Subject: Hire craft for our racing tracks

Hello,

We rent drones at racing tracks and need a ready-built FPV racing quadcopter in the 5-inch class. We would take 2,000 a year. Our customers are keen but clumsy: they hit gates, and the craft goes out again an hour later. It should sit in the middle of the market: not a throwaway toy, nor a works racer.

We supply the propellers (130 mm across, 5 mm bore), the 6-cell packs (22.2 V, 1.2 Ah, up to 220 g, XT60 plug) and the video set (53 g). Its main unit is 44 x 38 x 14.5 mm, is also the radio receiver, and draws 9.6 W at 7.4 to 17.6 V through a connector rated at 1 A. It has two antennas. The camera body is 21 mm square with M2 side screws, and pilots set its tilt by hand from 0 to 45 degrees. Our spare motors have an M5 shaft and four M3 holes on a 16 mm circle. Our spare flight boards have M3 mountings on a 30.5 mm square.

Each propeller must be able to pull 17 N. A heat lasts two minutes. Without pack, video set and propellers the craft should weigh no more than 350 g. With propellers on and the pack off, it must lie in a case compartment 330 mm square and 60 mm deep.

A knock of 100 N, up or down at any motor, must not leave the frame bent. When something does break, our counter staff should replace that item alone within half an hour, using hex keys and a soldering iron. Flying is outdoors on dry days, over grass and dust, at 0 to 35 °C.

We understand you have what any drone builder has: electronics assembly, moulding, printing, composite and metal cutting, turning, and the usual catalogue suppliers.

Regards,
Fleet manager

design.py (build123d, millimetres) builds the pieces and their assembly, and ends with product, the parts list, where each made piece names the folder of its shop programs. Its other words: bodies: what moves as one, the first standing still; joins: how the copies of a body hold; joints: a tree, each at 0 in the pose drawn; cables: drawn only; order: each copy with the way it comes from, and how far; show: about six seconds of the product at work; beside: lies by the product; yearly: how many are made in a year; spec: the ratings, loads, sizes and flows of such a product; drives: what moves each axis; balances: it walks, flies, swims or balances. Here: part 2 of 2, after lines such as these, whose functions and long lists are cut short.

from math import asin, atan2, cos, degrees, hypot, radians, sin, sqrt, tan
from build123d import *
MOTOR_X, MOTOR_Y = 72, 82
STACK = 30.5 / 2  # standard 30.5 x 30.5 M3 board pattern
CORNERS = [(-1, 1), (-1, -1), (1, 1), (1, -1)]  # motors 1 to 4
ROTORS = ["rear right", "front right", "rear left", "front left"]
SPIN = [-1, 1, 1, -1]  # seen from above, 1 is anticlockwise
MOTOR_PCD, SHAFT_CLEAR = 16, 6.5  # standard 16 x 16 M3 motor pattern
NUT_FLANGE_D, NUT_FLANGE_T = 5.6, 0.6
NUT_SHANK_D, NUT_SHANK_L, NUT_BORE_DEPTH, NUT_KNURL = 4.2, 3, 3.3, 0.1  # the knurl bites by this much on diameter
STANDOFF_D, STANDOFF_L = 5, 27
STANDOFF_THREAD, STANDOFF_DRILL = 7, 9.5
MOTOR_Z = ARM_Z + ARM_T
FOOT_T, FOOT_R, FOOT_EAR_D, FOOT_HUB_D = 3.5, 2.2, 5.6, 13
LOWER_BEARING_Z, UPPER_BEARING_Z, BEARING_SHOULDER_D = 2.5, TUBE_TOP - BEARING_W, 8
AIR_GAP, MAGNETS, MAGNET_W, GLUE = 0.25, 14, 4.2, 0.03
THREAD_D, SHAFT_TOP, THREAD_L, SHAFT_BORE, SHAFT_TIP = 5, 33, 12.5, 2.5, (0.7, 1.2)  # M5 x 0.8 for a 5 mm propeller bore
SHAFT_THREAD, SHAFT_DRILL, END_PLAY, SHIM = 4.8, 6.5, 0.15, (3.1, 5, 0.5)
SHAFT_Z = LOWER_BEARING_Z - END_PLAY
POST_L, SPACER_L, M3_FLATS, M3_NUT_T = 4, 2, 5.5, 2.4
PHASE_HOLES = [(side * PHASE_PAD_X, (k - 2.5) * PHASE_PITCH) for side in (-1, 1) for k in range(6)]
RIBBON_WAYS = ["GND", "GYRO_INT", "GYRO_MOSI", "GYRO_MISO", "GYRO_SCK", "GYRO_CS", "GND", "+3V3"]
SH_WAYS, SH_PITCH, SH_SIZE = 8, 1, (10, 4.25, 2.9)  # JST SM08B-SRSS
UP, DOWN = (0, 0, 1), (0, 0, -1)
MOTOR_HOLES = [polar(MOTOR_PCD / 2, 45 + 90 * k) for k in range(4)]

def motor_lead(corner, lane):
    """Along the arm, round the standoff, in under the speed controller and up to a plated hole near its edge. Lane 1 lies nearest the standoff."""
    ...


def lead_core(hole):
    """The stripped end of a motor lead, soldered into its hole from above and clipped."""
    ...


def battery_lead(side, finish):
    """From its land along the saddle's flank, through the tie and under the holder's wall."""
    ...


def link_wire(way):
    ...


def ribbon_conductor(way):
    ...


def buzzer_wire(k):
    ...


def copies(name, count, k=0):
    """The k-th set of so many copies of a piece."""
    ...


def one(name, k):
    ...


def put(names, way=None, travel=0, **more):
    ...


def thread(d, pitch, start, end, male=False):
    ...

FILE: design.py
def m3(z0, z1, at=(0, 0)):
    return thread(3, 0.5, (*at, z0), (*at, z1))


def rotor_parts(k):
    return [*[one(name, k) for name in ("Rotor bell", "Flux ring", "Motor shaft", "Shaft washer", "Shaft screw")], *copies("Rotor magnet", MAGNETS, k), *copies("Bearing inner ring", 2, k)]


def motor_steps(k):
    fixed = [*[one(name, k) for name in ("Motor base", "Stator core", "Stator winding", "Lead sleeve")], *copies("Bearing outer ring", 2, k)]
    return [put(fixed + rotor_parts(k), UP, 40), put(copies("Motor screw", 4, k), DOWN, 12)]


def arm_steps(k):
    return [{"group": f"arm {k + 1}", "steps": [put(one("Arm", k)), put([one("Press nut", k), one("Press nut", k + 4)], UP, 6)]},
            put(f"@arm {k + 1}", UP, 20), put([one("Arm screw", k), one("Standoff screw", k)], DOWN, 18)]


def bought(name, finish, material, grams=None, **more):
    return {"bought": name, "finish": finish, "material": material, **({"grams": grams} if grams else {}), **more}


def made(folder, material, finish, **more):
    return {"folder": folder, "material": material, "finish": finish, **more}


FRAME = "aluminium 7075-T6"
FRAME_BLACK, MOTOR_GREY = "#26262a anodised", "#3c3e43"
MOTOR = "brushless outrunner motor 2207.5, 12N14P, 1750 rpm/V, 22.2 V, 40 A, balanced, with its leads"
STRAP = "rubber-faced hook-and-loop battery strap 20 x 250 with buckle"
THRUST, PEAK_TORQUE = 17, 0.22  # N and N m of one motor at 30,000 rpm and 40 A
SPARES = copies("Clockwise propeller", 2) + copies("Anticlockwise propeller", 2) + copies("Propeller nut", 4)

product = {
    "name": "FPV racing quadcopter, 5 inch",
    "yearly": 2000,
    "pieces": {
        "Bottom plate": made("bottom_plate", FRAME, FRAME_BLACK),
        "Arm": made("arm", FRAME, FRAME_BLACK),
        "Top plate": made("top_plate", FRAME, FRAME_BLACK),
        "Standoff": made("standoff", "aluminium 6061-T6", "black anodised", threads=[m3(0, STANDOFF_THREAD), m3(STANDOFF_L, STANDOFF_L - STANDOFF_THREAD)]),
        "Camera cheek": made("camera_cheek", "TPU", "black plastic"),
        "Video unit holder": made("video_holder", "TPU", "black plastic"),
        "Left antenna mount": made("antenna_mount_left", "TPU", "black plastic"),
        "Right antenna mount": made("antenna_mount_right", "TPU", "black plastic"),
        "Battery pad": made("battery_pad", "rubber EPDM", "black rubber"),
        "Speed controller": made("speed_controller", "FR4", "black plastic"),
        "Flight controller": made("flight_controller", "FR4", "black plastic"),
        "Sensor board": made("sensor_board", "FR4", "black plastic"),
        # The motor comes whole from its maker, who bonds ring and shaft to the bell, shims the end play and balances the rotor.
        "Motor base": bought(MOTOR, f"{MOTOR_GREY} anodised", "aluminium 7075-T6", 2.4, threads=[m3(0, FOOT_T, at) for at in MOTOR_HOLES]),
        "Stator core": bought(MOTOR, "#1f3a2c paint", "electrical steel M270-35A", 8.4),
        "Stator winding": bought(MOTOR, "copper", "copper", 6.2),
        "Lead sleeve": bought(MOTOR, "black rubber", "rubber", 0.2),
        "Rotor bell": bought(MOTOR, "#74777e anodised", "aluminium 7075-T6", 1.8),
        "Flux ring": bought(MOTOR, f"{MOTOR_GREY} paint", "steel C45", 4.7),
        "Rotor magnet": bought(MOTOR, "nickel", "neodymium", 0.36),
        "Motor shaft": bought(MOTOR, "nickel", "titanium Ti-6Al-4V", 1.8,
                              threads=[thread(THREAD_D, 0.8, (0, 0, SHAFT_TOP), (0, 0, SHAFT_TOP - THREAD_L), male=True), m3(SHAFT_Z, SHAFT_Z + SHAFT_THREAD)]),
        "Bearing outer ring": bought(MOTOR, "steel", "bearing steel 100Cr6", 0.7),
        "Bearing inner ring": bought(MOTOR, "steel", "bearing steel 100Cr6", 0.3),
        "Shaft washer": bought(MOTOR, "brass", "brass C260", 0.05),
        "Shaft screw": bought(MOTOR, "steel", "bolt steel 23MnB4", 0.4),
        # The propellers are catalogue wear parts, moulded and balanced by their maker.
        "Clockwise propeller": bought("three-blade propeller 5.1 x 4.3, clockwise, 5 mm bore", "#57534b plastic", "PC", 3.7),
        "Anticlockwise propeller": bought("three-blade propeller 5.1 x 4.3, anticlockwise, 5 mm bore", "#57534b plastic", "PC", 3.7),
        # All M3 screws and nuts go in with medium thread lock. The propeller nuts have their nylon ring and take none, as it cracks polycarbonate.
        "Motor screw": {"bought": "ISO4762 M3x8", "finish": "blackened steel"},
        "Arm screw": {"bought": "ISO7380 M3x8"},
        "Standoff screw": {"bought": "ISO7380 M3x14"},
        "Top screw": {"bought": "ISO7380 M3x6", "finish": "stainless steel"},
        "Stack screw": {"bought": "ISO7380 M3x20", "finish": "blackened steel"},
        "Propeller nut": {"bought": "ISO7040 M5"},
        "Press nut": bought("knurled press nut M3", "stainless steel", "stainless steel 303", threads=[m3(NUT_FLANGE_T, -NUT_SHANK_L)]),
        "Stack post": bought("aluminium hexagon spacer M3 x 4, tapped through", "black anodised", "aluminium 6061-T6", threads=[m3(0, POST_L)]),
        "Stack spacer": bought("nylon spacer 3.2 x 5.5 x 2", "black plastic", "PA6"),
        "Stack nut": {"bought": "ISO4032 M3", "finish": "blackened steel"},
        "Grommet": bought("damping grommet M3 for a 4 mm board hole", "black rubber", "silicone"),
        "Battery strap": bought(STRAP, "black fabric", "fabric", 5, flexible=True),
        "Strap buckle": bought(STRAP, "blackened steel", "mild steel S235", 0.8),
        "Lead wrap": bought("cloth harness tape 18 mm", "#2b2b2d fabric", "fabric", 0.2),
        "Adhesive strip": bought("double-sided tape 6 x 36", "grey rubber", "foam"),
        "Sensor foam": bought("double-sided foam tape 2 mm", "black rubber", "foam"),
        "Sensor ribbon": bought("polyimide flex jumper cable, 8 ways at 0.9 mm", "black plastic", "PET", 0.05, flexible=True),
        "Signal socket": bought("JST SM08B-SRSS socket, 8 ways, 1 A", "#e2d3ab plastic", "PA6", 0.2),
        "Signal plug": bought("JST SHR-08V plug, 8 ways, 1 A", "white plastic", "PA6", 0.1),
        "Video socket": bought("JST SM06B-GHS latching socket, 6 ways, 1 A", "#e2d3ab plastic", "PA6", 0.3),
        "Capacitor": bought("low-ESR electrolytic capacitor 470 uF 35 V, 10 x 16", "black plastic", "aluminium", 2.2),
        "Battery plug": bought("XT60H battery plug with sheath, 60 A", "#f2b31c plastic", "PA6", 3.4),
        "Plug sheath": bought("XT60H battery plug with sheath, 60 A", "#55575c plastic", "PA6", 0.7),
        "Buzzer": bought("active buzzer 5 V 30 mA, 9 x 5.5", "black plastic", "ABS", 0.8),
        "Cable tie": bought("cable tie 2.5 x 100", "black plastic", "PA6", flexible=True),
        "Battery lead tie": bought("cable tie 2.5 x 100", "black plastic", "PA6", flexible=True),
    },
    "bodies": {"frame": ["Bottom plate-1"], **{f"{name} rotor": rotor_parts(k) for k, name in enumerate(ROTORS)}},
    "joins": [
        *[[one("Press nut", k), one("Arm", k % 4), "press"] for k in range(8)],
        *[[one("Lead wrap", k), one("Arm", k), "glue"] for k in range(4)],
        *[[one("Adhesive strip", k), "Top plate-1", "glue"] for k in range(2)],
        ["Camera cheek-1", "Standoff-2", "press"], ["Camera cheek-2", "Standoff-4", "press"],
        ["Video unit holder-1", "Standoff-1", "press"], ["Video unit holder-1", "Standoff-3", "press"],
        ["Right antenna mount-1", "Stack post-1", "press"], ["Left antenna mount-1", "Stack post-3", "press"],
        ["Battery pad-1", "Bottom plate-1", "glue"],
        ["Battery strap-1", "Bottom plate-1", "tie"],  # closed by its hook and loop
        ["Cable tie-1", "Lead wrap-1", "tie"], ["Cable tie-1", "Buzzer-1", "tie"], ["Battery lead tie-1", "Video unit holder-1", "tie"], ["Battery lead tie-1", "Capacitor-1", "tie"],
        ["Capacitor-1", "Speed controller-1", "solder"], ["Signal socket-1", "Speed controller-1", "solder"],
        *[[part, "Flight controller-1", "solder"] for part in ("Signal socket-2", "Signal socket-3", "Video socket-1", "Sensor ribbon-1")],
        ["Sensor ribbon-1", "Sensor board-1", "solder"], ["Sensor foam-1", "Flight controller-1", "glue"], ["Sensor foam-1", "Sensor board-1", "glue"],
        *[[one("Signal plug", k), one("Signal socket", k), "press"] for k in range(2)],  # held by the friction of its contacts, and pulled by hand
        ["Anticlockwise propeller-1", "Clockwise propeller-1", "rests"],
    ],
    "joints": [{"name": f"{name} motor", "type": "hinge", "on": "frame", "moves": f"{name} rotor", "at": [sx * MOTOR_X, sy * MOTOR_Y, MOTOR_Z + UPPER_BEARING_Z], "axis": [0, 0, spin]}
               for name, (sx, sy), spin in zip(ROTORS, CORNERS, SPIN)],
    # 1750 rpm/V gives 5.5 mN m an ampere: 24 A for good, 40 A at the peak, 30,000 rpm under a propeller.
    # For flight the clockwise propellers go on motors 1 and 4, the others on 2 and 3; each nut clamps its hub on the bell's cross-hatched seat.
    "drives": [{"joint": f"{name} motor", "by": [one("Stator winding", k), one("Flux ring", k)], "rated": 0.13, "peak": PEAK_TORQUE, "speed": 180000, "brake": False}
               for k, name in enumerate(ROTORS)],
    "balances": True,
    # Rails: the 6-cell pack gives 22.2 V (25.2 full) through the XT60 and two 12 AWG leads. Hovering takes 5 A. At the rated torque of all four motors the bridges
    #   run at two thirds duty, so that 4 x 24 A in the phases are 65 A from the pack, a little over the plug's lasting 60 A; the pack is then empty within a minute.
    #   Bursts of a few seconds take 160 A. In flight the lead is turned down to the pack, away from the rear propellers. A tie on the holder's saddle takes its pull, and holds the capacitor.
    #   Speed controller: 40 V transistors of 1.8 mOhm behind a suppressor that clamps at 32.5 V; its copper is laid for 96 A. The lands of the battery leads are riveted
    #   through the board by their vias. 10 V 0.1 A for its gate drivers and 3.3 V 0.1 A for its four processors, each from a step-down converter.
    #   Hot, it loses 15 W at rated load and under 2 W in a hover. It lies outside the propellers' wash, and bears the load by its 11 J/K: a whole pack
    #   at rated load warms it by an estimated 45 K in the wind of flight, and by 70 K with no cooling at all.
    #   Flight controller: battery voltage through the 8-way cable, 0.75 A; 10 V 9.6 W at the video socket, 5 V 1 A, 3.3 V 0.3 A. USB feeds the 3.3 V rail alone.
    # Motors 1 to 4: channels 1 to 4 of the speed controller, 40 A each, by three 20 AWG leads. Position comes from back-EMF, braking from the bridge.
    # Motion sensor: 3.3 V and SPI through its ribbon. Buzzer: 5 V, switched on the flight controller, by two leads.
    # Stop: no switch or fuse. A disarm command or loss of the radio link stops the motors; pulling the XT60 isolates them.
    "cables": [*[motor_lead(corner, lane) for corner in CORNERS for lane in (-1, 0, 1)], *[lead_core(hole) for hole in PHASE_HOLES],
               battery_lead(-1, "red rubber"), battery_lead(1, "black rubber"),
               *[link_wire(way) for way in range(SH_WAYS)], *[ribbon_conductor(way) for way in range(len(RIBBON_WAYS))], buzzer_wire(0), buzzer_wire(1)],
    # The speed controller is lowered over the twelve stripped lead ends, which stand up through their holes; they are soldered from above and clipped before the
    # flight controller goes on, and the edge of the board stays open to an iron for a change of motor. Both ends of the ribbon lie open to a hot bar from above.
    "order": [
        put("Bottom plate-1"),
        *[step for k in range(4) for step in arm_steps(k)],
        put(copies("Stack screw", 4), DOWN, 25), put(copies("Stack post", 4), UP, 20),
        put(["Left antenna mount-1", "Right antenna mount-1"], UP, 20),
        put("Battery pad-1", DOWN, 10), put(["Battery strap-1", "Strap buckle-1"], in_place="threaded"),
        *[step for k in range(4) for step in motor_steps(k)],
        {"group": "speed controller", "steps": [put("Speed controller-1"), put("Signal socket-1", UP, 6), put("Capacitor-1", UP, 12), put(copies("Grommet", 4), UP, 8)]},
        put("@speed controller", UP, 20), put(["Battery plug-1", "Plug sheath-1"], UP, 30), put(copies("Stack spacer", 4), UP, 15),
        {"group": "flight controller", "steps": [put("Flight controller-1"), put(["Signal socket-2", "Signal socket-3", "Video socket-1"], UP, 8), put("Sensor foam-1", UP, 5),
                                                 put("Sensor board-1", UP, 5), put("Sensor ribbon-1", UP, 8), put(copies("Grommet", 4, 1), UP, 8)]},
        put("@flight controller", UP, 15), put(copies("Stack nut", 4), UP, 8), put(copies("Signal plug", 2), (0, -1, 0), 6),
        put(copies("Lead wrap", 4), in_place="wound"), put("Buzzer-1", UP, 15), put("Cable tie-1", in_place="tied"),
        put(copies("Standoff", 4), UP, 10), put([*copies("Camera cheek", 2), "Video unit holder-1"], UP, 30), put("Battery lead tie-1", in_place="tied"),
        {"group": "top plate", "steps": [put("Top plate-1"), put(copies("Adhesive strip", 2), DOWN, 5)]},
        put("@top plate", UP, 10), put(copies("Top screw", 4), UP, 10),
        put(copies("Clockwise propeller", 2), UP, 15), put(copies("Anticlockwise propeller", 2), UP, 15), put(copies("Propeller nut", 4), UP, 15),
    ],
    "beside": SPARES,
    "show": [*[{"move": {f"{name} motor": 360}, "seconds": 0.7} for name in ROTORS],
             {"move": {f"{name} motor": 2520 for name in ROTORS}, "seconds": 3.5}],
    # At 30,000 rpm a propeller gives 17.7 N for 0.18 N m, and a blade bears 14 MPa at most. The strap laps by 65 mm or more round a 6-cell pack.
    "spec": {"grams": 307,
             "volts": 22.2,
             "loads": [*[{"on": one("Motor base", k), "newtons": THRUST, "way": list(UP)} for k in range(4)],
                       *[{"joint": f"{name} motor", "newton_metres": PEAK_TORQUE} for name in ROTORS]],
             "mates": [["Motor shaft-1", "M5"], ["Motor base-1", f"PCD {MOTOR_PCD}"], ["Flight controller-1", f"holes {2 * STACK}"]]},
}
